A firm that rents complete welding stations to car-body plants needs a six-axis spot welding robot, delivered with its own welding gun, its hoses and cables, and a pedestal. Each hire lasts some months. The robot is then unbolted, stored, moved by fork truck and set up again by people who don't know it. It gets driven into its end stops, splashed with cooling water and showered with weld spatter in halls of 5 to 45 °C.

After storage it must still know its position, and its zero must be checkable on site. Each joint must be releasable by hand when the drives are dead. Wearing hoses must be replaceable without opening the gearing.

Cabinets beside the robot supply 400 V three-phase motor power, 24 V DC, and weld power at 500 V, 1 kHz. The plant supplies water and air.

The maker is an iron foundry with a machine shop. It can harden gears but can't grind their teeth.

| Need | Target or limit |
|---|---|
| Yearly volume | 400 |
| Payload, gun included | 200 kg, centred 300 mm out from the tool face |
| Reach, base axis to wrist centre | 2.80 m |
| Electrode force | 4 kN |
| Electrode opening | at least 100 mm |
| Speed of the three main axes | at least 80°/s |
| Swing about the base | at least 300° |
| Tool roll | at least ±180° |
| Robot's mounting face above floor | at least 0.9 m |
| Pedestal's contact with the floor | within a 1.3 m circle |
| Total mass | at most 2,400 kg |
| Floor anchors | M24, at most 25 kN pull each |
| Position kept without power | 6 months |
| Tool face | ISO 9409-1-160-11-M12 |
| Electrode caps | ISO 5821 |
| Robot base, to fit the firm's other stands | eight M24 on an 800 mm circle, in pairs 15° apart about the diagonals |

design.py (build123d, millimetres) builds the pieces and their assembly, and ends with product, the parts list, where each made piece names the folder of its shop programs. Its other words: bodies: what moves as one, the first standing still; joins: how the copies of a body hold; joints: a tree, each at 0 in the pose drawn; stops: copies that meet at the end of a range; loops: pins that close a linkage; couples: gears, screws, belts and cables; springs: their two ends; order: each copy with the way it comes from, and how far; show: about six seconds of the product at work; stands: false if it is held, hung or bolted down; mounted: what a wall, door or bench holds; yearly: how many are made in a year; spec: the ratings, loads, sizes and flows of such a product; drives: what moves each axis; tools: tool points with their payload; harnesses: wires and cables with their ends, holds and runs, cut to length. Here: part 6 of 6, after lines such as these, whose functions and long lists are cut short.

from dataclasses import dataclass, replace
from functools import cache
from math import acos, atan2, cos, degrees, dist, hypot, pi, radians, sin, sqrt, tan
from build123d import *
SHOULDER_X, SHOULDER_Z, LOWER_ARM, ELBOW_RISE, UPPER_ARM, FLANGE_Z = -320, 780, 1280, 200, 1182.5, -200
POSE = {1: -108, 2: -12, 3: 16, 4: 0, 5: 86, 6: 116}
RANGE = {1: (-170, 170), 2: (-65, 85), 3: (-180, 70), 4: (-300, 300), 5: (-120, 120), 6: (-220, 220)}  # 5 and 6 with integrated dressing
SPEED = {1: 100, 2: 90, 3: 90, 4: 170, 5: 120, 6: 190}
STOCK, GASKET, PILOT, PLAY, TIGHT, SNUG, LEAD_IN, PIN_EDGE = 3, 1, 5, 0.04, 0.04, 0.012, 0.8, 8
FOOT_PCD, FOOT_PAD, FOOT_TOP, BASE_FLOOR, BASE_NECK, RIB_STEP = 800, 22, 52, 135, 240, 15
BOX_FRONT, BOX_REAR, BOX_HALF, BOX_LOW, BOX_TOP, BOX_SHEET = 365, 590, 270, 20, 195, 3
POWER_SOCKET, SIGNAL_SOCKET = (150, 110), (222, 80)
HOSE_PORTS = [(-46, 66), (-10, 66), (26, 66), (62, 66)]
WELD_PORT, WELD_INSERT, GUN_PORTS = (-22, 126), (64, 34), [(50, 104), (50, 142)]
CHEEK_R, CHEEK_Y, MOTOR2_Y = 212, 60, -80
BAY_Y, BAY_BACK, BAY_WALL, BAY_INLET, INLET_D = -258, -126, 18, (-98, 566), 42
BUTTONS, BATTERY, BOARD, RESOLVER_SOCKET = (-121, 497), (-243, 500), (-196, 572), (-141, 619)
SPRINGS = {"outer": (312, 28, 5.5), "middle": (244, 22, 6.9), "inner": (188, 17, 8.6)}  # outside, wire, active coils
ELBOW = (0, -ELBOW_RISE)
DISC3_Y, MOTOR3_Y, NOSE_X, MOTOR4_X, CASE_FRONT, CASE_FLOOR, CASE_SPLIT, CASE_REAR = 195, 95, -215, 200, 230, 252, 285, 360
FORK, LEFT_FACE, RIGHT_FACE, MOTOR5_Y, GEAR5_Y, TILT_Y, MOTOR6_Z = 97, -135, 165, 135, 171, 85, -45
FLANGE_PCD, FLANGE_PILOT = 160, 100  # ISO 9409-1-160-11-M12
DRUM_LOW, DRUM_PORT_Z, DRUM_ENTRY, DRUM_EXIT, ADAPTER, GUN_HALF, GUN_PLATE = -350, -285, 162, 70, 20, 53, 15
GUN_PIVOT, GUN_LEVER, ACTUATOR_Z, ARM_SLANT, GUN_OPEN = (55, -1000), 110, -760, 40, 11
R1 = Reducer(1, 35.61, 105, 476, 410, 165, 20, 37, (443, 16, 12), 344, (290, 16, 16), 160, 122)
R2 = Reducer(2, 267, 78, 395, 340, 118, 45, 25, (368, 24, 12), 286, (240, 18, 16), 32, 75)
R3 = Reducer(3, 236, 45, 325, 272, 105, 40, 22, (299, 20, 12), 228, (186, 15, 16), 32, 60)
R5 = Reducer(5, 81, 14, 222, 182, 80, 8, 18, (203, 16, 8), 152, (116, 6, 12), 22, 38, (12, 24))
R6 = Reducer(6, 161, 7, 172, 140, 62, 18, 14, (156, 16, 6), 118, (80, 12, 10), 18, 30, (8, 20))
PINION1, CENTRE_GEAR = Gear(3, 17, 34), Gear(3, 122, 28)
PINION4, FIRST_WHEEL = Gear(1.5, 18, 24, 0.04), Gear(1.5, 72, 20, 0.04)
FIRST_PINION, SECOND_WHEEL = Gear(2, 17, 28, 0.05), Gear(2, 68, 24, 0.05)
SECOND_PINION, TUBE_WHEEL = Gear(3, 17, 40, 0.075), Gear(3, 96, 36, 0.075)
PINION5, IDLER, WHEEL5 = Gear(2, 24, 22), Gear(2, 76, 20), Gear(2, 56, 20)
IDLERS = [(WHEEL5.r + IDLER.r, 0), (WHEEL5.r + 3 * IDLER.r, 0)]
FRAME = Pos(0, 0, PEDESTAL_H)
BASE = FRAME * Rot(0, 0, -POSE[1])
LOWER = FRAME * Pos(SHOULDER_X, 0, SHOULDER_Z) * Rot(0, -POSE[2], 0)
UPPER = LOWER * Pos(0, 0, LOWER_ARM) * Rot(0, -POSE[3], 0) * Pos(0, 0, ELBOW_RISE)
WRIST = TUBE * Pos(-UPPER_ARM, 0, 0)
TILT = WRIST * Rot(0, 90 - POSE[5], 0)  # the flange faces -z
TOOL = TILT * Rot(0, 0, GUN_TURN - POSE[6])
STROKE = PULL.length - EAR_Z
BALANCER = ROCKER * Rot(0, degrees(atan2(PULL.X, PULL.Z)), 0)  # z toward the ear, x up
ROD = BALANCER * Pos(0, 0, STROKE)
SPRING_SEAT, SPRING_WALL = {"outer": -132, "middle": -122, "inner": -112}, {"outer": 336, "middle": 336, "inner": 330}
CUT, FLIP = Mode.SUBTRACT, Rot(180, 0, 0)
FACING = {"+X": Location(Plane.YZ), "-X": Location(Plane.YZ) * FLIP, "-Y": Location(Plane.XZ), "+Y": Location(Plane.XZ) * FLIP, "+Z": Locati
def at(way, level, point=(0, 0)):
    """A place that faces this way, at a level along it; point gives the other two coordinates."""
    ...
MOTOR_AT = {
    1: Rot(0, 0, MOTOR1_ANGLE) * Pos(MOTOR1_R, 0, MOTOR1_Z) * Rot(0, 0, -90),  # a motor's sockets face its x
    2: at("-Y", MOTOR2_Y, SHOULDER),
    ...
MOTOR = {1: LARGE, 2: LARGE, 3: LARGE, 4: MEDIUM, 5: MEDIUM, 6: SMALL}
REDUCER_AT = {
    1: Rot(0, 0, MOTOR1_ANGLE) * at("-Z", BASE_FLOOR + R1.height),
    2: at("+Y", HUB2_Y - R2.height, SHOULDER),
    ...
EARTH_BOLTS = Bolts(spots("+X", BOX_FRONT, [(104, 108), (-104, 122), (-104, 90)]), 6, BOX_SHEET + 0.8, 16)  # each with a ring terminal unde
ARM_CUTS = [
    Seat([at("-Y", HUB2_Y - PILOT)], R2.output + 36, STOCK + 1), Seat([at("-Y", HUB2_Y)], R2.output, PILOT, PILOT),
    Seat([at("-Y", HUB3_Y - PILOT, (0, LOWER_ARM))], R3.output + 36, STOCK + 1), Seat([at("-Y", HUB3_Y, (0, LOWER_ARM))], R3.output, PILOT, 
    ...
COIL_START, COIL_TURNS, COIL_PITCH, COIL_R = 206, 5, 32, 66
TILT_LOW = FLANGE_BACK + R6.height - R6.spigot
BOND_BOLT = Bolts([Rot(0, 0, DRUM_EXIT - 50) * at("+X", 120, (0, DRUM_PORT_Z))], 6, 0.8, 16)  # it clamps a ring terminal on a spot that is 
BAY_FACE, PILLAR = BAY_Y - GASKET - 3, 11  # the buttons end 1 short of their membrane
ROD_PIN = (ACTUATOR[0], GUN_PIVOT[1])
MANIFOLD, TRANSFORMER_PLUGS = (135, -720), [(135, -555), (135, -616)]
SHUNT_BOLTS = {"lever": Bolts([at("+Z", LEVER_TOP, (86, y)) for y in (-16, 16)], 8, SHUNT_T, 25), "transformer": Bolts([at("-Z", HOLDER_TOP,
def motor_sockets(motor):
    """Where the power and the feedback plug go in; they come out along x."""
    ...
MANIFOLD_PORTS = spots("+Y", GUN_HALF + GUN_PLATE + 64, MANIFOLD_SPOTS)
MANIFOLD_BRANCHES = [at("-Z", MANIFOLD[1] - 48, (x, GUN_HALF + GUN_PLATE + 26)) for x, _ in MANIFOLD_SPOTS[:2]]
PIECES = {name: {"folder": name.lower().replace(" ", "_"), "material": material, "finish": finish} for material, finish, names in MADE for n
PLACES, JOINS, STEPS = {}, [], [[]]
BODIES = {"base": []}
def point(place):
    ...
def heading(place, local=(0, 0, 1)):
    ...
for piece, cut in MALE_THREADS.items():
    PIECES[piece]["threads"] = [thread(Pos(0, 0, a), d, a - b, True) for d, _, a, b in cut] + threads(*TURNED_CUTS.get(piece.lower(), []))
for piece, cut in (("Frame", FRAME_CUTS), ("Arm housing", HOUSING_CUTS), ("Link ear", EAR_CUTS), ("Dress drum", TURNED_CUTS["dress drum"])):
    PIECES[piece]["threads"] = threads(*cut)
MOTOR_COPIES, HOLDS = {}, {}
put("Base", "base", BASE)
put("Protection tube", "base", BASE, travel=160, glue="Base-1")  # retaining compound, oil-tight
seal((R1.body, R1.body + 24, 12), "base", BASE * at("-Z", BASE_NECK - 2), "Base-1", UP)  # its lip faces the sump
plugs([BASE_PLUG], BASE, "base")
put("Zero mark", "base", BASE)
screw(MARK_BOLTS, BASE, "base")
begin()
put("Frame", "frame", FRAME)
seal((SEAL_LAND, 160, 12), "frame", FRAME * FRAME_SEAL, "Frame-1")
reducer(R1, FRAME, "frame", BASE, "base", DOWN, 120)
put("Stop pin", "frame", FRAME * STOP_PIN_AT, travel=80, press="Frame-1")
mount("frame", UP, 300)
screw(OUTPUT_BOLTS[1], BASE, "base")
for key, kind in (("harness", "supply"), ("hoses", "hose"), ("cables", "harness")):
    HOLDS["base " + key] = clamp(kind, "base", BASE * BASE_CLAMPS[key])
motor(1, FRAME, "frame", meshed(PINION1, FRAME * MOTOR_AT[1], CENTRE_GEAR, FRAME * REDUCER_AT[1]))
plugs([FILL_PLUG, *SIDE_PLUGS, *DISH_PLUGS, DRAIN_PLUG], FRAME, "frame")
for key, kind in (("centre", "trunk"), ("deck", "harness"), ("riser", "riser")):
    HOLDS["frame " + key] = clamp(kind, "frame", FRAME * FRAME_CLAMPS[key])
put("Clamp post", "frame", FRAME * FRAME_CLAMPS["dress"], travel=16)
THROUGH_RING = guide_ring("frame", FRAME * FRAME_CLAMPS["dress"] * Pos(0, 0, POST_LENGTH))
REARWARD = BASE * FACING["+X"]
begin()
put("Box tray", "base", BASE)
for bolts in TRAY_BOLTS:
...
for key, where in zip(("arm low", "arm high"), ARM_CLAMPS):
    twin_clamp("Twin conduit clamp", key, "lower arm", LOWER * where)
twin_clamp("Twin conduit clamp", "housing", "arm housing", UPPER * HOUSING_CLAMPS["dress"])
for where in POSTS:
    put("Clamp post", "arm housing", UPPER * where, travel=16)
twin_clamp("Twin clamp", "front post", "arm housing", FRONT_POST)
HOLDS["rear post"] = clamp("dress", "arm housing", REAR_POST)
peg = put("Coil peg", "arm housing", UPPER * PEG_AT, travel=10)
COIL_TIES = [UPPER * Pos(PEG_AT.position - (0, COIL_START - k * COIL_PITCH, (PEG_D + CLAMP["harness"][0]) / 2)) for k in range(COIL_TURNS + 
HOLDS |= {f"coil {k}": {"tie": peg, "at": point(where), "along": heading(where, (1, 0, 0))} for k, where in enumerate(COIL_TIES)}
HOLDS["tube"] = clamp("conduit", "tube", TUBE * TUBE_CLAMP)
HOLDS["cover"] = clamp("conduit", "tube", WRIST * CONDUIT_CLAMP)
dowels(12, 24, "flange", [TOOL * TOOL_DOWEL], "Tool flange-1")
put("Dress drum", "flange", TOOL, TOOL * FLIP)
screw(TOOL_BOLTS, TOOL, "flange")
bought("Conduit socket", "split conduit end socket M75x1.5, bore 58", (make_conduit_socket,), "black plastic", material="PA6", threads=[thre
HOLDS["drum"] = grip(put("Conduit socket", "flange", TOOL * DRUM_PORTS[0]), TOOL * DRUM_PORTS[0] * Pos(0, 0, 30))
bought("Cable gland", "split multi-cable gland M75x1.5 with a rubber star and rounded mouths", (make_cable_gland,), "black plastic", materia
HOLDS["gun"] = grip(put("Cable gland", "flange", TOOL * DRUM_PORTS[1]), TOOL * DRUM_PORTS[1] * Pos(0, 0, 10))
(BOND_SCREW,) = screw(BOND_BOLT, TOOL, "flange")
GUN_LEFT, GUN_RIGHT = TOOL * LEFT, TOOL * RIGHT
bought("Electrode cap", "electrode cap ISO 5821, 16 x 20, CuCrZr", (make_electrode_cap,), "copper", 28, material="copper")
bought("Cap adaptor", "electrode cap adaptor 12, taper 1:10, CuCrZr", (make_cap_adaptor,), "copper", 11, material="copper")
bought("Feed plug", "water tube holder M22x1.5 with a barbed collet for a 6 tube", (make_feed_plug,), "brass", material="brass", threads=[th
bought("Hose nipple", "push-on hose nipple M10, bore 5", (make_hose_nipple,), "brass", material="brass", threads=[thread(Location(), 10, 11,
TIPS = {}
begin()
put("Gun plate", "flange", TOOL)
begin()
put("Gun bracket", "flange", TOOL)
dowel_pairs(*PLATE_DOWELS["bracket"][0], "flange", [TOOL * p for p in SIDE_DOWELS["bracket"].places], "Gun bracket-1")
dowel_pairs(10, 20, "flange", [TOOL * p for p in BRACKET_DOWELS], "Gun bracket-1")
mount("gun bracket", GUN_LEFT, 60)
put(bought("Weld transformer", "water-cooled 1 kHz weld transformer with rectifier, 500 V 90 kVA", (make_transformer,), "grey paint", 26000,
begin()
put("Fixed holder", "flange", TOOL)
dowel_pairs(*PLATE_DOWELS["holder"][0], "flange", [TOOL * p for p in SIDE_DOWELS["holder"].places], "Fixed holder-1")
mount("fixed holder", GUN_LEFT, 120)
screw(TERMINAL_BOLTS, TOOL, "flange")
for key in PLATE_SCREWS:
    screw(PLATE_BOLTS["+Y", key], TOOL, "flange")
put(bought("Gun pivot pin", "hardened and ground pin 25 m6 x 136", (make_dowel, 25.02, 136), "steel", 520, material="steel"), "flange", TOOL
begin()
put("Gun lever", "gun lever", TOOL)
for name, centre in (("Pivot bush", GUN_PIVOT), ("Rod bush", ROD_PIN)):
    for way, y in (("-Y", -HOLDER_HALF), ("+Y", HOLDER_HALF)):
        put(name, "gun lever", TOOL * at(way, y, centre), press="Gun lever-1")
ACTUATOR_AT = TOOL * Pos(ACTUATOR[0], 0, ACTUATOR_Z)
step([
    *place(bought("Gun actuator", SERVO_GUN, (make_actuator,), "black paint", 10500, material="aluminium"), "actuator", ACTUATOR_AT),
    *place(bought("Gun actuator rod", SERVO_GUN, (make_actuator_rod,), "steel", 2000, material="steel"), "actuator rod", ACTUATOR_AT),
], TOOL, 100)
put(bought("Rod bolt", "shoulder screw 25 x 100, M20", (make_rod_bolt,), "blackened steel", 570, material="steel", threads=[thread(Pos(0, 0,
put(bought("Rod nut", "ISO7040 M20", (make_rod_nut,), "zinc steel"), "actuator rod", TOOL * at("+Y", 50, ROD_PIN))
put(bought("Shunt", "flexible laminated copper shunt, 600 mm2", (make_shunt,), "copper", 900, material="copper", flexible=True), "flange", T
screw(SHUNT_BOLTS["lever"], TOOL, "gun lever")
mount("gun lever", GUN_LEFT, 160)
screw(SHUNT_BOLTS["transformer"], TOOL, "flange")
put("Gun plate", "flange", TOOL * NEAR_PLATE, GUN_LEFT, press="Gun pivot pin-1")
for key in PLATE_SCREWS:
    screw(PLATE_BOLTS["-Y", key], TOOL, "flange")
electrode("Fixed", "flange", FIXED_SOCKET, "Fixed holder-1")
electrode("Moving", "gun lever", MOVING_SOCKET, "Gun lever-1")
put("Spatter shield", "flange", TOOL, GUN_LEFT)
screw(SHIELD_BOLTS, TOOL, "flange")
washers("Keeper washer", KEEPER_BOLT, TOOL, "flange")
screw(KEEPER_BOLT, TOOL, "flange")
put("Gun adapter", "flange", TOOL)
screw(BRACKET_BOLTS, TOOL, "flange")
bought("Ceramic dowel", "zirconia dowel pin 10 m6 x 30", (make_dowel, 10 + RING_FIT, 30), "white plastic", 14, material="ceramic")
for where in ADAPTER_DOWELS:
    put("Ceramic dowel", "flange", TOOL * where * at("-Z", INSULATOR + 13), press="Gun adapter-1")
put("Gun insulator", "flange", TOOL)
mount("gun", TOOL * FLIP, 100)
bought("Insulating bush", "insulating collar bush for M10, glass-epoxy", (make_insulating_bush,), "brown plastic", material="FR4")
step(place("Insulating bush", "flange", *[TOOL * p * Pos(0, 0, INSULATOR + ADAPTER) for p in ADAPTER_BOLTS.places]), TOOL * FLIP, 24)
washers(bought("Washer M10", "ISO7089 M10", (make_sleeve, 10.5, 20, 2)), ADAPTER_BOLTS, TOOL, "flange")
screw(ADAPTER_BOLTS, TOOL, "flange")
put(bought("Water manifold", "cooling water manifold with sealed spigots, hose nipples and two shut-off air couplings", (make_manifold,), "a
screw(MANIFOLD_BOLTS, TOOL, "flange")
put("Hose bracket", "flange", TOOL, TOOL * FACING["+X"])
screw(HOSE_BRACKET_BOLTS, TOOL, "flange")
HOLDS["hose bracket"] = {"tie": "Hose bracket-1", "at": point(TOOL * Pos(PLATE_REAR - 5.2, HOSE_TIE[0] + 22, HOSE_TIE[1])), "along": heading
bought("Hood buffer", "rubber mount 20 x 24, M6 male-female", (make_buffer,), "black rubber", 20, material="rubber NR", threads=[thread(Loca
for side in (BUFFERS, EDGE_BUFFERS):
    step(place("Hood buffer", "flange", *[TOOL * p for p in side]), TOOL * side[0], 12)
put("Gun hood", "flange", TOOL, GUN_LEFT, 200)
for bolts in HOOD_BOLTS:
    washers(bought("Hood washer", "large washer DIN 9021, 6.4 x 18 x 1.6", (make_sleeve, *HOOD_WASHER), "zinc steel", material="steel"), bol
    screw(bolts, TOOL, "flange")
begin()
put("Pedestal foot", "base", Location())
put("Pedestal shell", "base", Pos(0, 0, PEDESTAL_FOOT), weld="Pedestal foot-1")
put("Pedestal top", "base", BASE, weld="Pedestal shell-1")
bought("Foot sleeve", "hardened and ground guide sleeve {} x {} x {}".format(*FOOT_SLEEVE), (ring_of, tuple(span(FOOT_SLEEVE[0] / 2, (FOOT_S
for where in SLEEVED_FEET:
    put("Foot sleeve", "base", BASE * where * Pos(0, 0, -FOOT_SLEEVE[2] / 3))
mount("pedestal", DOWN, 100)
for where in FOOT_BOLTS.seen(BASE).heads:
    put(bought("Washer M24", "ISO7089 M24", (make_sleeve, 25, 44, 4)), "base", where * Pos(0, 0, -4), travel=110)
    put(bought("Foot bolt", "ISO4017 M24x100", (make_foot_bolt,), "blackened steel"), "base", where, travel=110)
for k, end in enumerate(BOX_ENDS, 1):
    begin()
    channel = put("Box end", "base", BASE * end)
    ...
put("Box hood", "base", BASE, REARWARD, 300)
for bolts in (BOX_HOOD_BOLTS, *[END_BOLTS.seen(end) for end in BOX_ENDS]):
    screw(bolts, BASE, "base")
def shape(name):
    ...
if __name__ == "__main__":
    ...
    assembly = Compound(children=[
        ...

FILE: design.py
        *[p * shape("Battery") for p in PLACES["Battery"]],  # Battery
        *[p * shape("Cable cover gasket") for p in PLACES["Cable cover gasket"]],  # Cable cover gasket
        *[p * shape("Cable cover") for p in PLACES["Cable cover"]],  # Cable cover
        *[p * shape("Clamp post") for p in PLACES["Clamp post"]],  # Clamp post
        *[p * shape("Conduit clamp") for p in PLACES["Conduit clamp"]],  # Conduit clamp
        *[p * shape("Dress drum") for p in PLACES["Dress drum"]],  # Dress drum
        *[p * shape("Screw M12x35") for p in PLACES["Screw M12x35"]],  # Screw M12x35
        *[p * shape("Conduit socket") for p in PLACES["Conduit socket"]],  # Conduit socket
        *[p * shape("Cable gland") for p in PLACES["Cable gland"]],  # Cable gland
        *[p * shape("Gun plate") for p in PLACES["Gun plate"]],  # Gun plate
        *[p * shape("Gun bracket") for p in PLACES["Gun bracket"]],  # Gun bracket
        *[p * shape("Diamond dowel 12x24") for p in PLACES["Diamond dowel 12x24"]],  # Diamond dowel 12x24
        *[p * shape("Dowel 10x20") for p in PLACES["Dowel 10x20"]],  # Dowel 10x20
        *[p * shape("Weld transformer") for p in PLACES["Weld transformer"]],  # Weld transformer
        *[p * shape("Fixed holder") for p in PLACES["Fixed holder"]],  # Fixed holder
        *[p * shape("Dowel 16x30") for p in PLACES["Dowel 16x30"]],  # Dowel 16x30
        *[p * shape("Diamond dowel 16x30") for p in PLACES["Diamond dowel 16x30"]],  # Diamond dowel 16x30
        *[p * shape("Gun pivot pin") for p in PLACES["Gun pivot pin"]],  # Gun pivot pin
        *[p * shape("Gun lever") for p in PLACES["Gun lever"]],  # Gun lever
        *[p * shape("Pivot bush") for p in PLACES["Pivot bush"]],  # Pivot bush
        *[p * shape("Rod bush") for p in PLACES["Rod bush"]],  # Rod bush
        *[p * shape("Gun actuator") for p in PLACES["Gun actuator"]],  # Gun actuator
        *[p * shape("Gun actuator rod") for p in PLACES["Gun actuator rod"]],  # Gun actuator rod
        *[p * shape("Rod bolt") for p in PLACES["Rod bolt"]],  # Rod bolt
        *[p * shape("Rod nut") for p in PLACES["Rod nut"]],  # Rod nut
        *[p * shape("Shunt") for p in PLACES["Shunt"]],  # Shunt
        *[p * shape("Fixed electrode arm") for p in PLACES["Fixed electrode arm"]],  # Fixed electrode arm
        *[p * shape("Fixed shank") for p in PLACES["Fixed shank"]],  # Fixed shank
        *[p * shape("Cap adaptor") for p in PLACES["Cap adaptor"]],  # Cap adaptor
        *[p * shape("Fixed feed tube") for p in PLACES["Fixed feed tube"]],  # Fixed feed tube
        *[p * shape("Feed plug") for p in PLACES["Feed plug"]],  # Feed plug
        *[p * shape("O-ring 15x3") for p in PLACES["O-ring 15x3"]],  # O-ring 15x3
        *[p * shape("Electrode cap") for p in PLACES["Electrode cap"]],  # Electrode cap
        *[p * shape("Hose nipple") for p in PLACES["Hose nipple"]],  # Hose nipple
        *[p * shape("Screw M8x60") for p in PLACES["Screw M8x60"]],  # Screw M8x60
        *[p * shape("Moving electrode arm") for p in PLACES["Moving electrode arm"]],  # Moving electrode arm
        *[p * shape("Moving shank") for p in PLACES["Moving shank"]],  # Moving shank
        *[p * shape("Moving feed tube") for p in PLACES["Moving feed tube"]],  # Moving feed tube
        *[p * shape("Spatter shield") for p in PLACES["Spatter shield"]],  # Spatter shield
        *[p * shape("Gun adapter") for p in PLACES["Gun adapter"]],  # Gun adapter
        *[p * shape("Ceramic dowel") for p in PLACES["Ceramic dowel"]],  # Ceramic dowel
        *[p * shape("Gun insulator") for p in PLACES["Gun insulator"]],  # Gun insulator
        *[p * shape("Insulating bush") for p in PLACES["Insulating bush"]],  # Insulating bush
        *[p * shape("Washer M10") for p in PLACES["Washer M10"]],  # Washer M10
        *[p * shape("Screw M10x50") for p in PLACES["Screw M10x50"]],  # Screw M10x50
        *[p * shape("Water manifold") for p in PLACES["Water manifold"]],  # Water manifold

        *[p * shape("Screw M8x55") for p in PLACES["Screw M8x55"]],  # Screw M8x55
        *[p * shape("Hose bracket") for p in PLACES["Hose bracket"]],  # Hose bracket
        *[p * shape("Hood buffer") for p in PLACES["Hood buffer"]],  # Hood buffer
        *[p * shape("Gun hood") for p in PLACES["Gun hood"]],  # Gun hood
        *[p * shape("Hood washer") for p in PLACES["Hood washer"]],  # Hood washer
        *[p * shape("Pedestal foot") for p in PLACES["Pedestal foot"]],  # Pedestal foot
        *[p * shape("Pedestal shell") for p in PLACES["Pedestal shell"]],  # Pedestal shell
        *[p * shape("Pedestal top") for p in PLACES["Pedestal top"]],  # Pedestal top
        *[p * shape("Foot sleeve") for p in PLACES["Foot sleeve"]],  # Foot sleeve
        *[p * shape("Washer M24") for p in PLACES["Washer M24"]],  # Washer M24
        *[p * shape("Foot bolt") for p in PLACES["Foot bolt"]],  # Foot bolt
        *[p * shape("Box end") for p in PLACES["Box end"]],  # Box end
        *[p * shape("Box gasket") for p in PLACES["Box gasket"]],  # Box gasket
        *[p * shape("Box hood") for p in PLACES["Box hood"]],  # Box hood
    ])


# ---------------------------------------------------------------- drives and wiring

RATIO = {
    1: R1.ratio * CENTRE_GEAR.teeth / PINION1.teeth, 2: R2.ratio, 3: R3.ratio,
    4: TUBE_WHEEL.teeth / SECOND_PINION.teeth * SECOND_WHEEL.teeth / FIRST_PINION.teeth * FIRST_WHEEL.teeth / PINION4.teeth,
    5: R5.ratio * WHEEL5.teeth / PINION5.teeth, 6: R6.ratio,
}
EFFICIENCY = {1: 0.8, 2: 0.85, 3: 0.85, 4: 0.95, 5: 0.8, 6: 0.85}
GEARING_LIMIT = {1: (4900, 12000), 2: (7000, 17500), 3: (4900, 12000), 4: (1300, 3000), 5: (1300, 3100), 6: (700, 1750)}  # rated and peak, N m
TORQUE = {n: [round(min(torque * RATIO[n] * EFFICIENCY[n], limit)) for torque, limit in zip((m.rated, m.peak), GEARING_LIMIT[n])] for n, m in MOTOR.items()}
MOTOR_AMPS = {n: round(m.amps(TORQUE[n][0] / RATIO[n] / EFFICIENCY[n]), 1) for n, m in MOTOR.items()}  # at the joint's rated torque
MOTOR_CORES = {1: 4, 2: 6, 3: 4, 4: 2.5, 5: 1.0, 6: 1.0}
SIGNAL_PINS = ["+24V", "GND", "TX_P", "TX_N", "RX_P", "RX_N", "BRAKES", "RELEASE", "BRAKE_0V", "PTC0", "PTC7"]
BRAKE_PINS = [*(f"BRAKE{n}" for n in range(1, 8)), "BRAKES", "RELEASE", "BRAKE_0V"]
BRAKE_AMPS = {1: 0.8, 2: 0.8, 3: 0.8, 4: 0.5, 5: 0.5, 6: 0.4, 7: 0.4}
FEEDBACK_D, PAIR_D, JACKET = 7.6, 2.4, {n: "white" if n < 3 else "black" for n in BRAKE_AMPS}


def feedback_pins(n):
    """Five twisted pairs, and the drain wire of their screens."""
    return ["EXC_P", "EXC_N", f"SIN{n}", "REF", f"COS{n}", "REF", f"BRAKE{n}", "BRAKE_0V", f"PTC{n - 1}", f"PTC{n}", "SCREEN"]


def plug(copy, by, where, **more):
    """A cable's end on a piece; the plug comes out along the z of its place."""
    return {"on": copy, "by": by, "at": point(where), "out": heading(where), "row": heading(where, (1, 0, 0)), **more}


def jacket_end(body, where):
    return {"by": "strip", "body": body, "at": point(where), "along": heading(where)}


def led(frame, *points):
    return [point(frame * Pos(*p)) for p in points]


def coil_turn(k):
    """A turn of the cables' spare length, which hangs from one tie on the peg to the next."""
    way = [(COIL_R * sin(radians(a)), COIL_PITCH * a / 360, COIL_R * (cos(radians(a)) - 1)) for a in range(60, 301, 60)]
    return [f"coil {k}", round(2 * pi * COIL_R) + 5, *led(COIL_TIES[k], *way), f"coil {k + 1}"]


def cable(kind, first, last, nets, amps):
    colours = ["brown", "black", "grey", "white", "green", "yellow", "red", "blue", "pink", "violet", "orange"]
    return {"kind": kind, "from": first, "to": last, "cores": [[net, str(k + 1), str(k + 1), "green-yellow" if net == "PE" else colours[k], amps.get(net, 0.05)] for k, net in enumerate(nets)]}


def motor_cable(n, first, last, amps, size):
    phases = [f"{phase}{n}" for phase in "UVW"]
    return cable(f"4x{size} screened robot cable 600 V, {JACKET[n]}", first, last, [*phases, "PE"], dict.fromkeys(phases, amps))


def feedback_cable(n, first, last):
    """Each pair is twisted and screened by itself; the screens are earthed at the measurement board."""
    return cable(f"5x2x0.25 twisted pairs, each screened, robot cable, {JACKET[n]}", first, last, feedback_pins(n), dict.fromkeys((f"BRAKE{n}", "BRAKE_0V"), BRAKE_AMPS[n])) | {"d": FEEDBACK_D}


def bare_cores(whole):
    return [[net, f"{whole['from']}.{a}", f"{whole['to']}.{b}", f"{MOTOR_CORES[6]} mm2 PTFE flex 600 V {colour}", amps] for net, a, b, colour, amps in whole["cores"]]


def bare_pairs(whole):
    """The pairs of a feedback cable without its jacket; the drain wire goes with the last."""
    return [{"kind": "1x2x0.25 screened twisted robot cable", "d": PAIR_D, "from": whole["from"], "to": whole["to"], "cores": whole["cores"][k:k + 2 + (k == 8)]} for k in range(0, 10, 2)]


def harness(name, after, ends, runs, **more):
    """From hold to hold, a run without another cover is tied."""
    runs = [run if isinstance(run, dict) else {"via": run} if {run[0], run[-1]} & set(ends) else {"via": run, "cover": "ties"} for run in runs]
    stations = {s for run in runs for s in run["via"] if isinstance(s, str)}
    return {"name": name, "after": after, "ends": ends, "holds": {k: v for k, v in HOLDS.items() if k in stations}, "runs": runs, **more}


MOTOR_ENDS, POWER_CABLES = {}, []
for n, frame in zip(MOTOR, (FRAME, FRAME, UPPER, UPPER, WRIST, TILT)):
    for key, poles, (x, y, z) in zip(("mp", "fb"), (4, 12), motor_sockets(MOTOR[n])):
        kind = "M23" if n < 4 else "M17" if n == 4 else "Mini-Fit" if key == "mp" else "Micro-Fit"
        # the wrist's leads are threaded through the bulkhead seal with bare crimped contacts, and get their housings afterwards
        MOTOR_ENDS[f"{key}{n}"] = plug(MOTOR_COPIES[n][0], f"{kind} {poles}", frame * MOTOR_AT[n] * at("+X", x, (y, z)), fitted_in_place=n > 4)
    MOTOR_ENDS[f"smb{n}"] = {"board": "Measurement board-1", "ref": f"J1{n}", "keyed": "numbered sleeves"}
    POWER_CABLES.append(motor_cable(n, "power", "mp jacket" if n == 6 else f"mp{n}", MOTOR_AMPS[n], MOTOR_CORES[n]))
    for core in POWER_CABLES[-1]["cores"]:
        core[1] = str(4 * (n - 1) + int(core[1]))
MOTOR_ENDS["mp2"] |= {"amps": 30, "mm2": 6}  # the heavy crimp contacts of the M23 power series
# Motor 6's jackets end behind the wrist's clamp, so that only loose fine cores and pairs cross axis 5
MOTOR_ENDS |= {f"{key} jacket": jacket_end("tube", WRIST * at("-X", 165, (-138, z))) for key, z in (("mp", -4), ("fb", 4))}

INSIDE_BOX = lambda spot, sheet=BOX_SHEET: BASE * at("-X", BOX_REAR + sheet - 16, spot)
EARTH_RINGS = [plug(copy, "ring M6", BASE * p * at(way, 0, (0, BOX_SHEET)), row=heading(REARWARD)) for copy, p, way in zip(EARTH_SCREWS, EARTH_BOLTS.places, ("+X", "-X", "-X"))]
BOND_AT = TOOL * BOND_BOLT.places[0]
HOSES = {"water out": ("red", 19), "water in": ("green", 19), "air": ("black", 16), "spare": ("black", 16)}  # 1/2 and 3/8 inch
WELD_CORES = [("WELD_U", "black", 55), ("WELD_V", "black", 55), ("PE", "green-yellow", 0)]
WATER_RUNS = [  # the electrodes are cooled one after the other
    ["supply", 170, "hose bracket", 275, *led(TOOL, (190, 130, -1020), (168, 100, -1085)), "fixed in"],
    ["fixed out", 305, *led(TOOL, (140, 105, -1130), (-10, 105, -1122)), "moving in"],
    ["moving out", 500, *led(TOOL, (-66, 105, -1125), (-40, 125, -1020), (55, 105, -870)), "return"],
]
TUBE_CONDUIT = "conduit 21"  # it keeps the wrist's cables from kinking where axis 4 winds them round the dress pack
CABLE_CONDUIT, CONDUIT, WRIST_HOSE = "conduit 32", "conduit 60", "sleeve 66"

# Supply rails, all from the controller's cabinet, which also holds the drives and the two-channel stop circuit that cuts them:
#   motors 1 to 6    400 V three-phase, 16 / 21 / 17 / 10 / 6 / 5 A at the joints' rated torque, 40 / 52 / 41 / 22 / 14 / 12 A for a second at their peak:
#                    power socket, a screened four-core cable to each motor; top speed and rated torque come together only in such bursts
#   brakes           24 V 4.2 A from the brake contactor, and 24 V 3.8 A for release by hand: signal socket, measurement board J1 and J2,
#                    brake release board (a diode and a 39 V clamp for each brake, a button for each but the gun's), and back through J11 to J17 in the feedback cables
#   measurement      24 V 0.2 A, fused at 0.5 A, and RS-422: signal socket, J1; without it, the 7.2 V battery on J3 feeds processor and resolvers in pulses
#   resolvers 1 to 7 excited with 4.1 V at 8 kHz and read on J11 to J17, whose pins 11 earth the screens through the board's posts;
#                    the motors' thermistors lie in one chain, PTC0 to PTC7, back to the cabinet
#   gun              weld power 500 V 1 kHz 135 A in bursts, motor 400 V 3.3 A, transformer sensors, water and air: media panel, dress pack;
#                    the secondary runs through shunt, lever and moving arm, the work, and the fixed arm and its holder;
#                    the gun is earthed by its own 25 mm2 core and insulated from the wrist
#   earth            power socket (6 mm2) and weld socket (16 mm2) to the base, each by its own lead; motors and transformer by a core of their cables;
#                    drum and tool flange by a 16 mm2 bond to the base, so that no fault current passes a bearing
HARNESSES = [
    harness(
        "Robot harness", "Grommet-2",
        MOTOR_ENDS | {
            "power": plug("Power socket-1", "heavy-duty 24", INSIDE_BOX(POWER_SOCKET, 0) * Rot(0, 0, 90), amps=25),
            "signal": plug("Round socket-1", "M23 12", INSIDE_BOX(SIGNAL_SOCKET, 0)),
            "smb": {"board": "Measurement board-1", "ref": "J1"},
        },
        [
            ["power", 215, "base harness"],
            ["signal", 275, "base harness"],
            ["base harness", 865, *led(BASE, (200, 76, 66), (70, 62, 56)), *led(FRAME, (-34, -6, 160), (-32, 14, 380)), "frame centre"],
            ["frame centre", 275, *led(FRAME, (-58, -5, 490), (-88, -70, 510)), "compartment"],
            ["compartment", 200, *led(FRAME, (-155, -212, 594)), "smb"],
            *[["compartment", 215, *led(FRAME, (-168, -210, 598 - 7 * n)), f"smb{n}"] for n in MOTOR],
            ["frame centre", 500, *led(FRAME, (-52, -15, 618), (-52, -72, 570), (-42, -100, 460), (-28, -145, 428)), "frame riser"],
            ["frame riser", 385, *led(FRAME, (-50, -200, 605), (-62, -250, 650), (-15, -330, 640)), "mp1"],
            ["frame riser", 320, *led(FRAME, (-42, -205, 610), (-48, -245, 648), (-10, -290, 640)), "fb1"],
            ["frame riser", 410, *led(FRAME, (-40, -260, 710)), "mp2"],
            ["frame riser", 385, *led(FRAME, (-45, -260, 695)), "fb2"],
            ["frame centre", 430, *led(FRAME, (-72, 55, 612), (-104, 88, 560), (-88, 108, 455)), "frame deck"],
            ["frame deck", 695, *led(FRAME, (-250, 340, 460), (-320, 450, 620), (-320, 430, 760)), "shoulder cap"],
            ["shoulder cap", 1420, *led(LOWER, (0, 250, 110), (-70, 285, 570), (-20, 325, 1000), (0, 325, 1190)), "elbow cap"],
            ["elbow cap", 940, *led(UPPER, (-70, 500, -150), (-240, 400, -10), (-220, 220, 130)), "housing top"],
            ["housing top", 285, *led(UPPER, (-85, -130, 140)), "housing side"],
            ["housing side", 375, *led(UPPER, (-170, -190, -90), (-245, -165, -170)), "mp3"],
            ["housing side", 330, *led(UPPER, (-160, -190, -80), (-230, -165, -140)), "fb3"],
            ["housing side", 355, *led(UPPER, (-70, -235, -185)), "mp4"],
            ["housing side", 365, *led(UPPER, (-70, -235, -200)), "fb4"],
            ["housing side", 475, *led(UPPER, (-30, -196, -120), (110, -200, -168)), "housing below"],
            {"via": ["housing below", 1230, *led(UPPER, (370, -150, -172), (425, -50, -120), (415, 10, -50), (360, 22, -22), (0, 30, -8), (-225, 30, 0)), "inner"], "cover": TUBE_CONDUIT},
            {"via": ["inner", 295, "bulkhead"], "cover": "braid"},
            ["bulkhead", 390, *led(WRIST, (450, -40, 76), (350, -85, 77)), "wrist"],
            ["wrist", 290, *led(WRIST, (150, -140, 0), (230, -145, -50)), "mp5"],
            ["wrist", 280, *led(WRIST, (160, -150, 10), (230, -150, -30)), "fb5"],
            ["wrist", 50.3, "mp jacket"],
            ["wrist", 50.3, "fb jacket"],
            ["mp jacket", 220, *led(WRIST, (100, -142, -44), (40, -154, -34)), "pivot mp", 46, "mp6"],
            ["fb jacket", 225, *led(WRIST, (100, -140, 36), (30, -158, 24)), "pivot fb", 48, "fb6"],
        ],
        wires=bare_cores(motor_cable(6, "mp jacket", "mp6", MOTOR_AMPS[6], MOTOR_CORES[6])),
        cables=[
            *POWER_CABLES, *[feedback_cable(n, f"smb{n}", "fb jacket" if n == 6 else f"fb{n}") for n in MOTOR], *bare_pairs(feedback_cable(6, "fb jacket", "fb6")),
            cable("11x0.75 screened robot cable", "signal", "smb", SIGNAL_PINS, {"+24V": 0.2, "GND": 0.2, "BRAKES": 4.2, "BRAKE_0V": 4.2, "RELEASE": 3.8}),
        ],
    ),
    harness(
        "Dress pack", "Gun hood-1",

        {
            **{f"union{k}": plug(f"Bulkhead union-{k}", "fitting", INSIDE_BOX(spot)) for k, spot in enumerate(HOSE_PORTS, 1)},
            **{f"nipple{k}": plug("Water manifold-1", "fitting", TOOL * port) for k, port in enumerate(MANIFOLD_PORTS, 1)},
            "weld": plug("Weld socket-1", "heavy-duty 3", INSIDE_BOX(WELD_PORT), amps=150),
            "gun power": plug("Round socket-2", "M23 4", INSIDE_BOX(GUN_PORTS[0])),
            "gun signal": plug("Round socket-3", "M23 8", INSIDE_BOX(GUN_PORTS[1])),
            "axis 7": plug("Resolver socket-1", "M12 12", FRAME * at("-Y", BAY_Y - GASKET - 29, RESOLVER_SOCKET) * Rot(0, 0, 90), exit=[1, 0, 0]),
            "primary": plug("Weld transformer-1", "heavy-duty 3", TOOL * at("+Y", GUN_HALF, TRANSFORMER_PLUGS[0]) * Rot(0, 0, 90), amps=150, fitted_in_place=True),
            "sensors": plug("Weld transformer-1", "M12 4", TOOL * at("+Y", GUN_HALF, TRANSFORMER_PLUGS[1])),
            "mp7": plug("Gun actuator-1", "M17 4", ACTUATOR_AT * at("+Y", 44, (10, 130))),
            "fb7": plug("Gun actuator-1", "M17 12", ACTUATOR_AT * at("+Y", 44, (10, 100))),
            "base bond": EARTH_RINGS[2],
            "drum bond": plug(BOND_SCREW, "ring M6", BOND_AT * FACING["-Y"], row=heading(BOND_AT)),
        },
        [
            *[[f"union{k}", 390 + 3 * k, "base hoses"] for k in range(1, 5)],
            ["weld", 355, "base cables"], ["gun power", 375, "base cables"], ["gun signal", 380, "base cables"],
            ["base bond", 490, *led(BASE, (395, -175, 80), (450, -150, 60), (420, -70, 60), (330, -70, 70)), "base cables"],
            [
                "base hoses", 1285, *led(BASE, (80, -10, 64)), *led(FRAME, (5, 28, 170), (28, 5, 380)), *THROUGH_RING["hoses"],
                *led(FRAME, (55, -95, 840), (10, -165, 840), (5, -250, 790)), "frame hoses",
            ],
            [
                "base cables", 1440, *led(BASE, (60, -64, 62)), *led(FRAME, (30, -22, 160), (0, -38, 380)), *THROUGH_RING["cables"],
                *led(FRAME, (15, -80, 850), (-45, -160, 835), (-35, -255, 755)), "frame cables",
            ],
            ["frame hoses", 885, *led(FRAME, (225, -285, 650), (330, -250, 665), (435, -185, 735), (525, 20, 865)), "balancer hoses"],
            ["frame cables", 858, *led(FRAME, (225, -290, 610), (350, -240, 620), (440, -150, 690), (480, 30, 840)), "balancer cables"],
            ["axis 7", 1010, *led(FRAME, (40, -320, 600), (220, -325, 580), (400, -270, 600), (470, -110, 700)), "balancer cables"],
            ["balancer hoses", 1770, *led(FRAME, (455, 425, 845), (345, 540, 600), (50, 540, 515), (-212, 492, 750)), "arm low hoses", 538, "arm high hoses"],
            {"via": ["balancer cables", 1640, *led(FRAME, (410, 415, 845), (315, 530, 640), (50, 530, 565), (-168, 492, 765)), "arm low cables", 538, "arm high cables"], "cover": CABLE_CONDUIT},
            ["arm high hoses", 1240, *led(UPPER, (-40, 500, -300), (-22, 580, -90), (-120, 440, 160)), "housing hoses", 400, "front post hoses"],
            {"via": ["arm high cables", 1240, *led(UPPER, (10, 500, -300), (30, 580, -90), (-70, 440, 165)), "housing cables"], "cover": CABLE_CONDUIT},
            ["housing cables", 390, "front post cables"],
            ["front post hoses", 1075, *led(UPPER, (-250, -335, -165), (-235, -355, -320), (-150, -350, -440), (0, -300, -490), (128, -220, -480), (225, -110, -420)), "rear post"],
            ["front post cables", 670, *led(UPPER, (-212, -300, -165), (-222, -270, -290), (-190, -200, -360)), "coil 0"],
            *[coil_turn(k) for k in range(COIL_TURNS)],
            [f"coil {COIL_TURNS}", 410, "rear post"],
            ["rear post", 1500, *led(UPPER, (430, -40, -285), (490, -40, -160), (465, -15, -40), (360, -6, 8), (-200, -8, 0), (-400, -100, 0)), "tube"],
            {"via": ["tube", 555, *led(WRIST, (440, -215, 20), (255, -225, 60)), "cover"], "cover": CONDUIT},
            {"via": ["cover", 1095, *led(WRIST, (-90, -265, -70), (-240, -255, -170), (-365, -150, -275), (-375, 0, -325)), "drum"], "cover": WRIST_HOSE},
            ["drum", 262, "gun"],
            *[["gun", 660 + 25 * k, *led(TOOL, (60 + 35 * k, 290, -440), (60 + 38 * k, 330, -670)), f"nipple{k}"] for k in range(1, 5)],
            ["gun", 405, *led(TOOL, (110, 260, -430)), "primary"],
            ["gun", 445, *led(TOOL, (130, 230, -450)), "sensors"],
            ["gun", 465, *led(TOOL, (20, 230, -480)), "mp7"],
            ["gun", 520, *led(TOOL, (20, 250, -500)), "fb7"],
            ["gun", 410, *led(TOOL, (100, 205, -320), (150, 150, -390), (135, 65, -385)), "drum bond"],
        ],
        cables=[
            *[{"kind": f"{colour} PU hose", "d": d, "from": f"union{k}", "to": f"nipple{k}"} for k, (colour, d) in enumerate(HOSES.values(), 1)],
            {"kind": "1x16 torsion robot cable 600 V", "from": "base bond", "to": "drum bond", "cores": [["PE", "1", "1", "green-yellow", 0]]},
            *[{"kind": "1x25 torsion robot cable 600 V", "from": "weld", "to": "primary", "cores": [[net, str(k), str(k), colour, amps]]} for k, (net, colour, amps) in enumerate(WELD_CORES, 1)],
            motor_cable(7, "gun power", "mp7", 3.3, 1.5), feedback_cable(7, "axis 7", "fb7"),
            cable("4x0.5 screened robot cable, blue", "gun signal", "sensors", ["THERMOSTAT_A", "THERMOSTAT_B", "CURRENT_A", "CURRENT_B"], {}),
        ],
    ),
    harness(
        "Brake jumper", "Grommet-2", {"smb": {"board": "Measurement board-1", "ref": "J2"}, "buttons": {"board": "Brake release board-1", "ref": "J1"}},
        [["smb", 180, *led(FRAME, (-170, -190, 480)), "buttons"]],
        wires=[[net, f"smb.{k}", f"buttons.{k}", "AWG22 white" if k in BRAKE_AMPS else "AWG18 red", BRAKE_AMPS.get(k, 4.2)] for k, net in enumerate(BRAKE_PINS, 1)],
    ),
    harness(
        "Axis 7 lead", "Grommet-2", {"smb": {"board": "Measurement board-1", "ref": "J17"}, "socket": plug("Resolver socket-1", "M12 12", FRAME * at("+Y", BAY_Y + 12, RESOLVER_SOCKET))},
        [["smb", 160, *led(FRAME, (-200, -180, 560)), "socket"]],
        cables=bare_pairs(feedback_cable(7, "smb", "socket")),
    ),
    harness(
        "Battery lead", "Grommet-2", {"smb": {"board": "Measurement board-1", "ref": "J3"}, "battery": plug("Battery-1", "JST XH 2", FRAME * at("+Y", BAY_FACE - GASKET + 58, BATTERY))},
        [["smb", 120, *led(FRAME, (-205, -175, 480)), "battery"]],
        wires=[["BATTERY", "smb.1", "battery.1", "AWG24 red", 0.1], ["GND", "smb.2", "battery.2", "AWG24 black", 0.1]],
    ),
    harness(
        "Earth lead", "Grommet-2",
        {"socket": plug("Power socket-1", "ferrule", BASE * at("-Y", POWER_SOCKET[0] - 17, (BOX_REAR - 11, POWER_SOCKET[1] + 36))), "base": EARTH_RINGS[0]},
        [["socket", 380, *led(BASE, (545, 100, 160), (470, 150, 165), (400, 175, 125)), "base"]],
        wires=[["PE", "socket.1", "base.1", "6 mm2 flex green-yellow", 0]],
    ),
    harness(
        "Weld earth lead", "Grommet-2",
        {"socket": plug("Weld socket-1", "ferrule", BASE * at("-Y", WELD_PORT[0] - WELD_INSERT[0] / 2, (BOX_REAR - 9, WELD_PORT[1]))), "base": EARTH_RINGS[1]},
        [["socket", 330, *led(BASE, (545, -130, 130), (470, -185, 125), (400, -175, 112)), "base"]],
        wires=[["PE", "socket.1", "base.1", "16 mm2 flex green-yellow", 0]],
    ),
    harness(
        "Gun hoses", "Gun hood-1",
        {
            **{key: plug("Water manifold-1", "fitting", TOOL * p) for key, p in zip(("return", "supply"), MANIFOLD_BRANCHES)},
            **{key: plug(f"Hose nipple-{k}", "fitting", p * Pos(0, 0, 20)) for k, (key, p) in enumerate(zip(("fixed in", "fixed out", "moving in", "moving out"), PLACES["Hose nipple"]), 1)},
        },
        WATER_RUNS,
        cables=[{"kind": "black PU hose", "d": 10, "from": run[0], "to": run[-1]} for run in WATER_RUNS],
    ),
]

# ---------------------------------------------------------------- motion


def hinge(name, on, moves, where, **more):
    return {"name": name, "type": "hinge", "on": on, "moves": moves, "at": point(where), "axis": heading(where), **more}


LINKS = ["base", "frame", "lower arm", "arm housing", "tube", "tilt", "flange"]
AXES = {
    1: FRAME * Pos(0, 0, BASE_NECK), 2: LOWER * at("-Y", CHEEK_Y), 3: UPPER * at("-Y", DISC3_Y, ELBOW),
    4: UPPER * at("-X", 0), 5: WRIST * at("-Y", 0), 6: TILT * at("-Z", TILT_LOW),
}
GUN_GAP = round(degrees(atan2(TIPS["Fixed"].X, -TIPS["Fixed"].Z) - atan2(TIPS["Moving"].X, -TIPS["Moving"].Z)) - 0.06, 1)
JOINTS = [hinge(f"axis {n}", LINKS[n - 1], LINKS[n], AXES[n], range=[end - POSE[n] for end in RANGE[n]]) for n in AXES] + [
    hinge("input 1", "frame", "input 1", AXES[1]),
    hinge("rotor 1", "frame", "rotor 1", FRAME * MOTOR_AT[1]),
    hinge("rotor 2", "frame", "rotor 2", FRAME * MOTOR_AT[2]),
    hinge("rotor 3", "arm housing", "rotor 3", UPPER * MOTOR_AT[3]),
    *[hinge(f"{key} shaft", "arm housing", f"{key} shaft", AXLES[key] * Pos(0, 0, CASE_SPLIT) * FLIP) for key in ("second", "first")],
    hinge("rotor 4", "arm housing", "rotor 4", UPPER * MOTOR_AT[4]),
    hinge("input 5", "tube", "input 5", WRIST * REDUCER_AT[5]),
    *[hinge(f"idler {k}", "tube", f"idler {k}", WRIST * at("-Y", GEAR5_Y, centre)) for k, centre in enumerate(IDLERS, 1)],
    hinge("rotor 5", "tube", "rotor 5", WRIST * MOTOR_AT[5]),
    hinge("rotor 6", "tilt", "rotor 6", TILT * MOTOR_AT[6] * FLIP),
    hinge("balancer", "frame", "balancer", BALANCER * RIGHT, range=[-14, 23]),
    {**hinge("piston", "balancer", "piston", BALANCER, range=[-STROKE - 3, 218 - STROKE]), "type": "slide"},
    hinge("gun", "flange", "gun lever", TOOL * at("-Y", 0, GUN_PIVOT), range=[-4, GUN_GAP]),
    hinge("actuator", "flange", "actuator", ACTUATOR_AT * LEFT, range=[-1, 1]),
    {**hinge("actuator rod", "actuator", "actuator rod", ACTUATOR_AT * FLIP, range=[-10, 25]), "type": "slide"},
]


def geared(follows, drive, small, large, between):
    return {"follows": follows, "drive": drive, "ratio": -large.teeth / small.teeth, "between": between}


def reduced(follows, unit, sign=1):
    return {"follows": follows, "drive": f"axis {unit.axis}", "ratio": sign * unit.ratio, "between": [f"Reducer {unit.axis} input gear-1", f"Reducer {unit.axis} carrier-1"], "unit": True}

COUPLES = [
    reduced("input 1", R1, -1), geared("rotor 1", "input 1", PINION1, CENTRE_GEAR, ["Axis 1 pinion-1", "Reducer 1 input gear-1"]),
    reduced("rotor 2", R2), reduced("rotor 3", R3, -1),
    geared("second shaft", "axis 4", SECOND_PINION, TUBE_WHEEL, ["Second shaft-1", "Tube wheel-1"]),
    geared("first shaft", "second shaft", FIRST_PINION, SECOND_WHEEL, ["First shaft-1", "Second wheel-1"]),
    geared("rotor 4", "first shaft", PINION4, FIRST_WHEEL, ["Axis 4 pinion-1", "First wheel-1"]),
    reduced("input 5", R5), geared("idler 1", "input 5", IDLER, WHEEL5, ["Idler-1", "Axis 5 wheel-1"]),
    geared("idler 2", "idler 1", IDLER, IDLER, ["Idler-2", "Idler-1"]), geared("rotor 5", "idler 2", PINION5, IDLER, ["Axis 5 pinion-1", "Idler-2"]),
    reduced("rotor 6", R6),
]
DRIVES = [
    {"joint": f"axis {n}", "by": list(MOTOR_COPIES[n][1:]), "rated": rated, "peak": peak, "speed": SPEED[n], "brake": True} for n, (rated, peak) in TORQUE.items()
] + [{"joint": "gun", "by": ["Gun actuator-1", "Gun actuator rod-1"], "rated": 8 * GUN_LEVER, "peak": 20 * GUN_LEVER, "speed": 60, "brake": True}]

ROBOT_KG, PEDESTAL_KG, GUN_KG, DRESS_KG = 1260, 550, 85, 35
WELD_FORCE = 4000
# At 300 from the flange the full load asks at most 1.0 kN m of axis 5, 4.9 of axis 3 and, after the balancer, 6.1 of axis 2
PAYLOAD_KG = 200

product = {
    "name": "Six-axis spot welding robot",
    "yearly": 400,
    "pieces": PIECES,
    "bodies": BODIES,
    "joins": JOINS,
    "joints": JOINTS,
    "couples": COUPLES,
    "loops": [
        {"between": ["piston", "lower arm"], "at": point(EAR), "axis": [0, 1, 0]},
        {"between": ["actuator rod", "gun lever"], "at": point(TOOL * at("+Y", 0, ROD_PIN)), "axis": heading(GUN_RIGHT)},
    ],
    # the controller ends the axes' travel; the stops of axes 1 to 3 stand 1 to 3 degrees further on
    "stops": [{"joint": "gun", "at": GUN_GAP, "between": ["Electrode cap-2", "Electrode cap-1"]}],
    "springs": [
        *[{"copy": f"{key.capitalize()} spring-1", "from": ["balancer", point(BALANCER * Pos(0, 0, SPRING_WALL[key]))], "to": ["piston", point(ROD * Pos(0, 0, SPRING_SEAT[key]))]} for key in SPRINGS],
        # the shunt's foils bend like a leaf spring, but press with next to no force
        {"copy": "Shunt-1", "from": ["flange", point(TOOL * SHUNT_BOLTS["transformer"].places[0])], "to": ["gun lever", point(TOOL * SHUNT_BOLTS["lever"].places[0])]},
    ],
    "drives": DRIVES,
    "tools": [{"on": "Tool flange-1", "at": point(TOOL * Pos(0, 0, FLANGE_Z)), "payload_kg": PAYLOAD_KG}],
    "harnesses": HARNESSES,
    "order": STEPS[0],
    "show": [
        {"move": {"axis 1": 40, "axis 2": 45, "axis 3": -20, "axis 5": -25, "axis 6": 60}, "seconds": 1.5},
        {"move": {"gun": GUN_GAP}, "seconds": 0.4},
        {"move": {"gun": 0}, "seconds": 0.4},
        {"move": {"axis 1": 95, "axis 2": 30, "axis 3": 5, "axis 4": 70, "axis 5": -125, "axis 6": -60}, "seconds": 1.8},
        {"move": {"gun": GUN_GAP}, "seconds": 0.4},
        {"move": {"gun": 0}, "seconds": 0.4},
        {"move": {f"axis {n}": 0 for n in AXES}, "seconds": 1.6},
    ],
    "stands": False,
    "mounted": ["Pedestal foot-1"],  # by eight M24 floor anchors
    "spec": {
        "grams": 1000 * (ROBOT_KG + PEDESTAL_KG + GUN_KG + DRESS_KG),
        "mates": [["Tool flange-1", f"PCD {FLANGE_PCD}"], ["Base-1", f"PCD {FOOT_PCD}"]],
        "loads": [{"on": f"Electrode cap-{k}", "newtons": WELD_FORCE, "way": heading(cap), "at": point(cap * Pos(0, 0, -20))} for k, cap in enumerate(PLACES["Electrode cap"], 1)],
    },
}
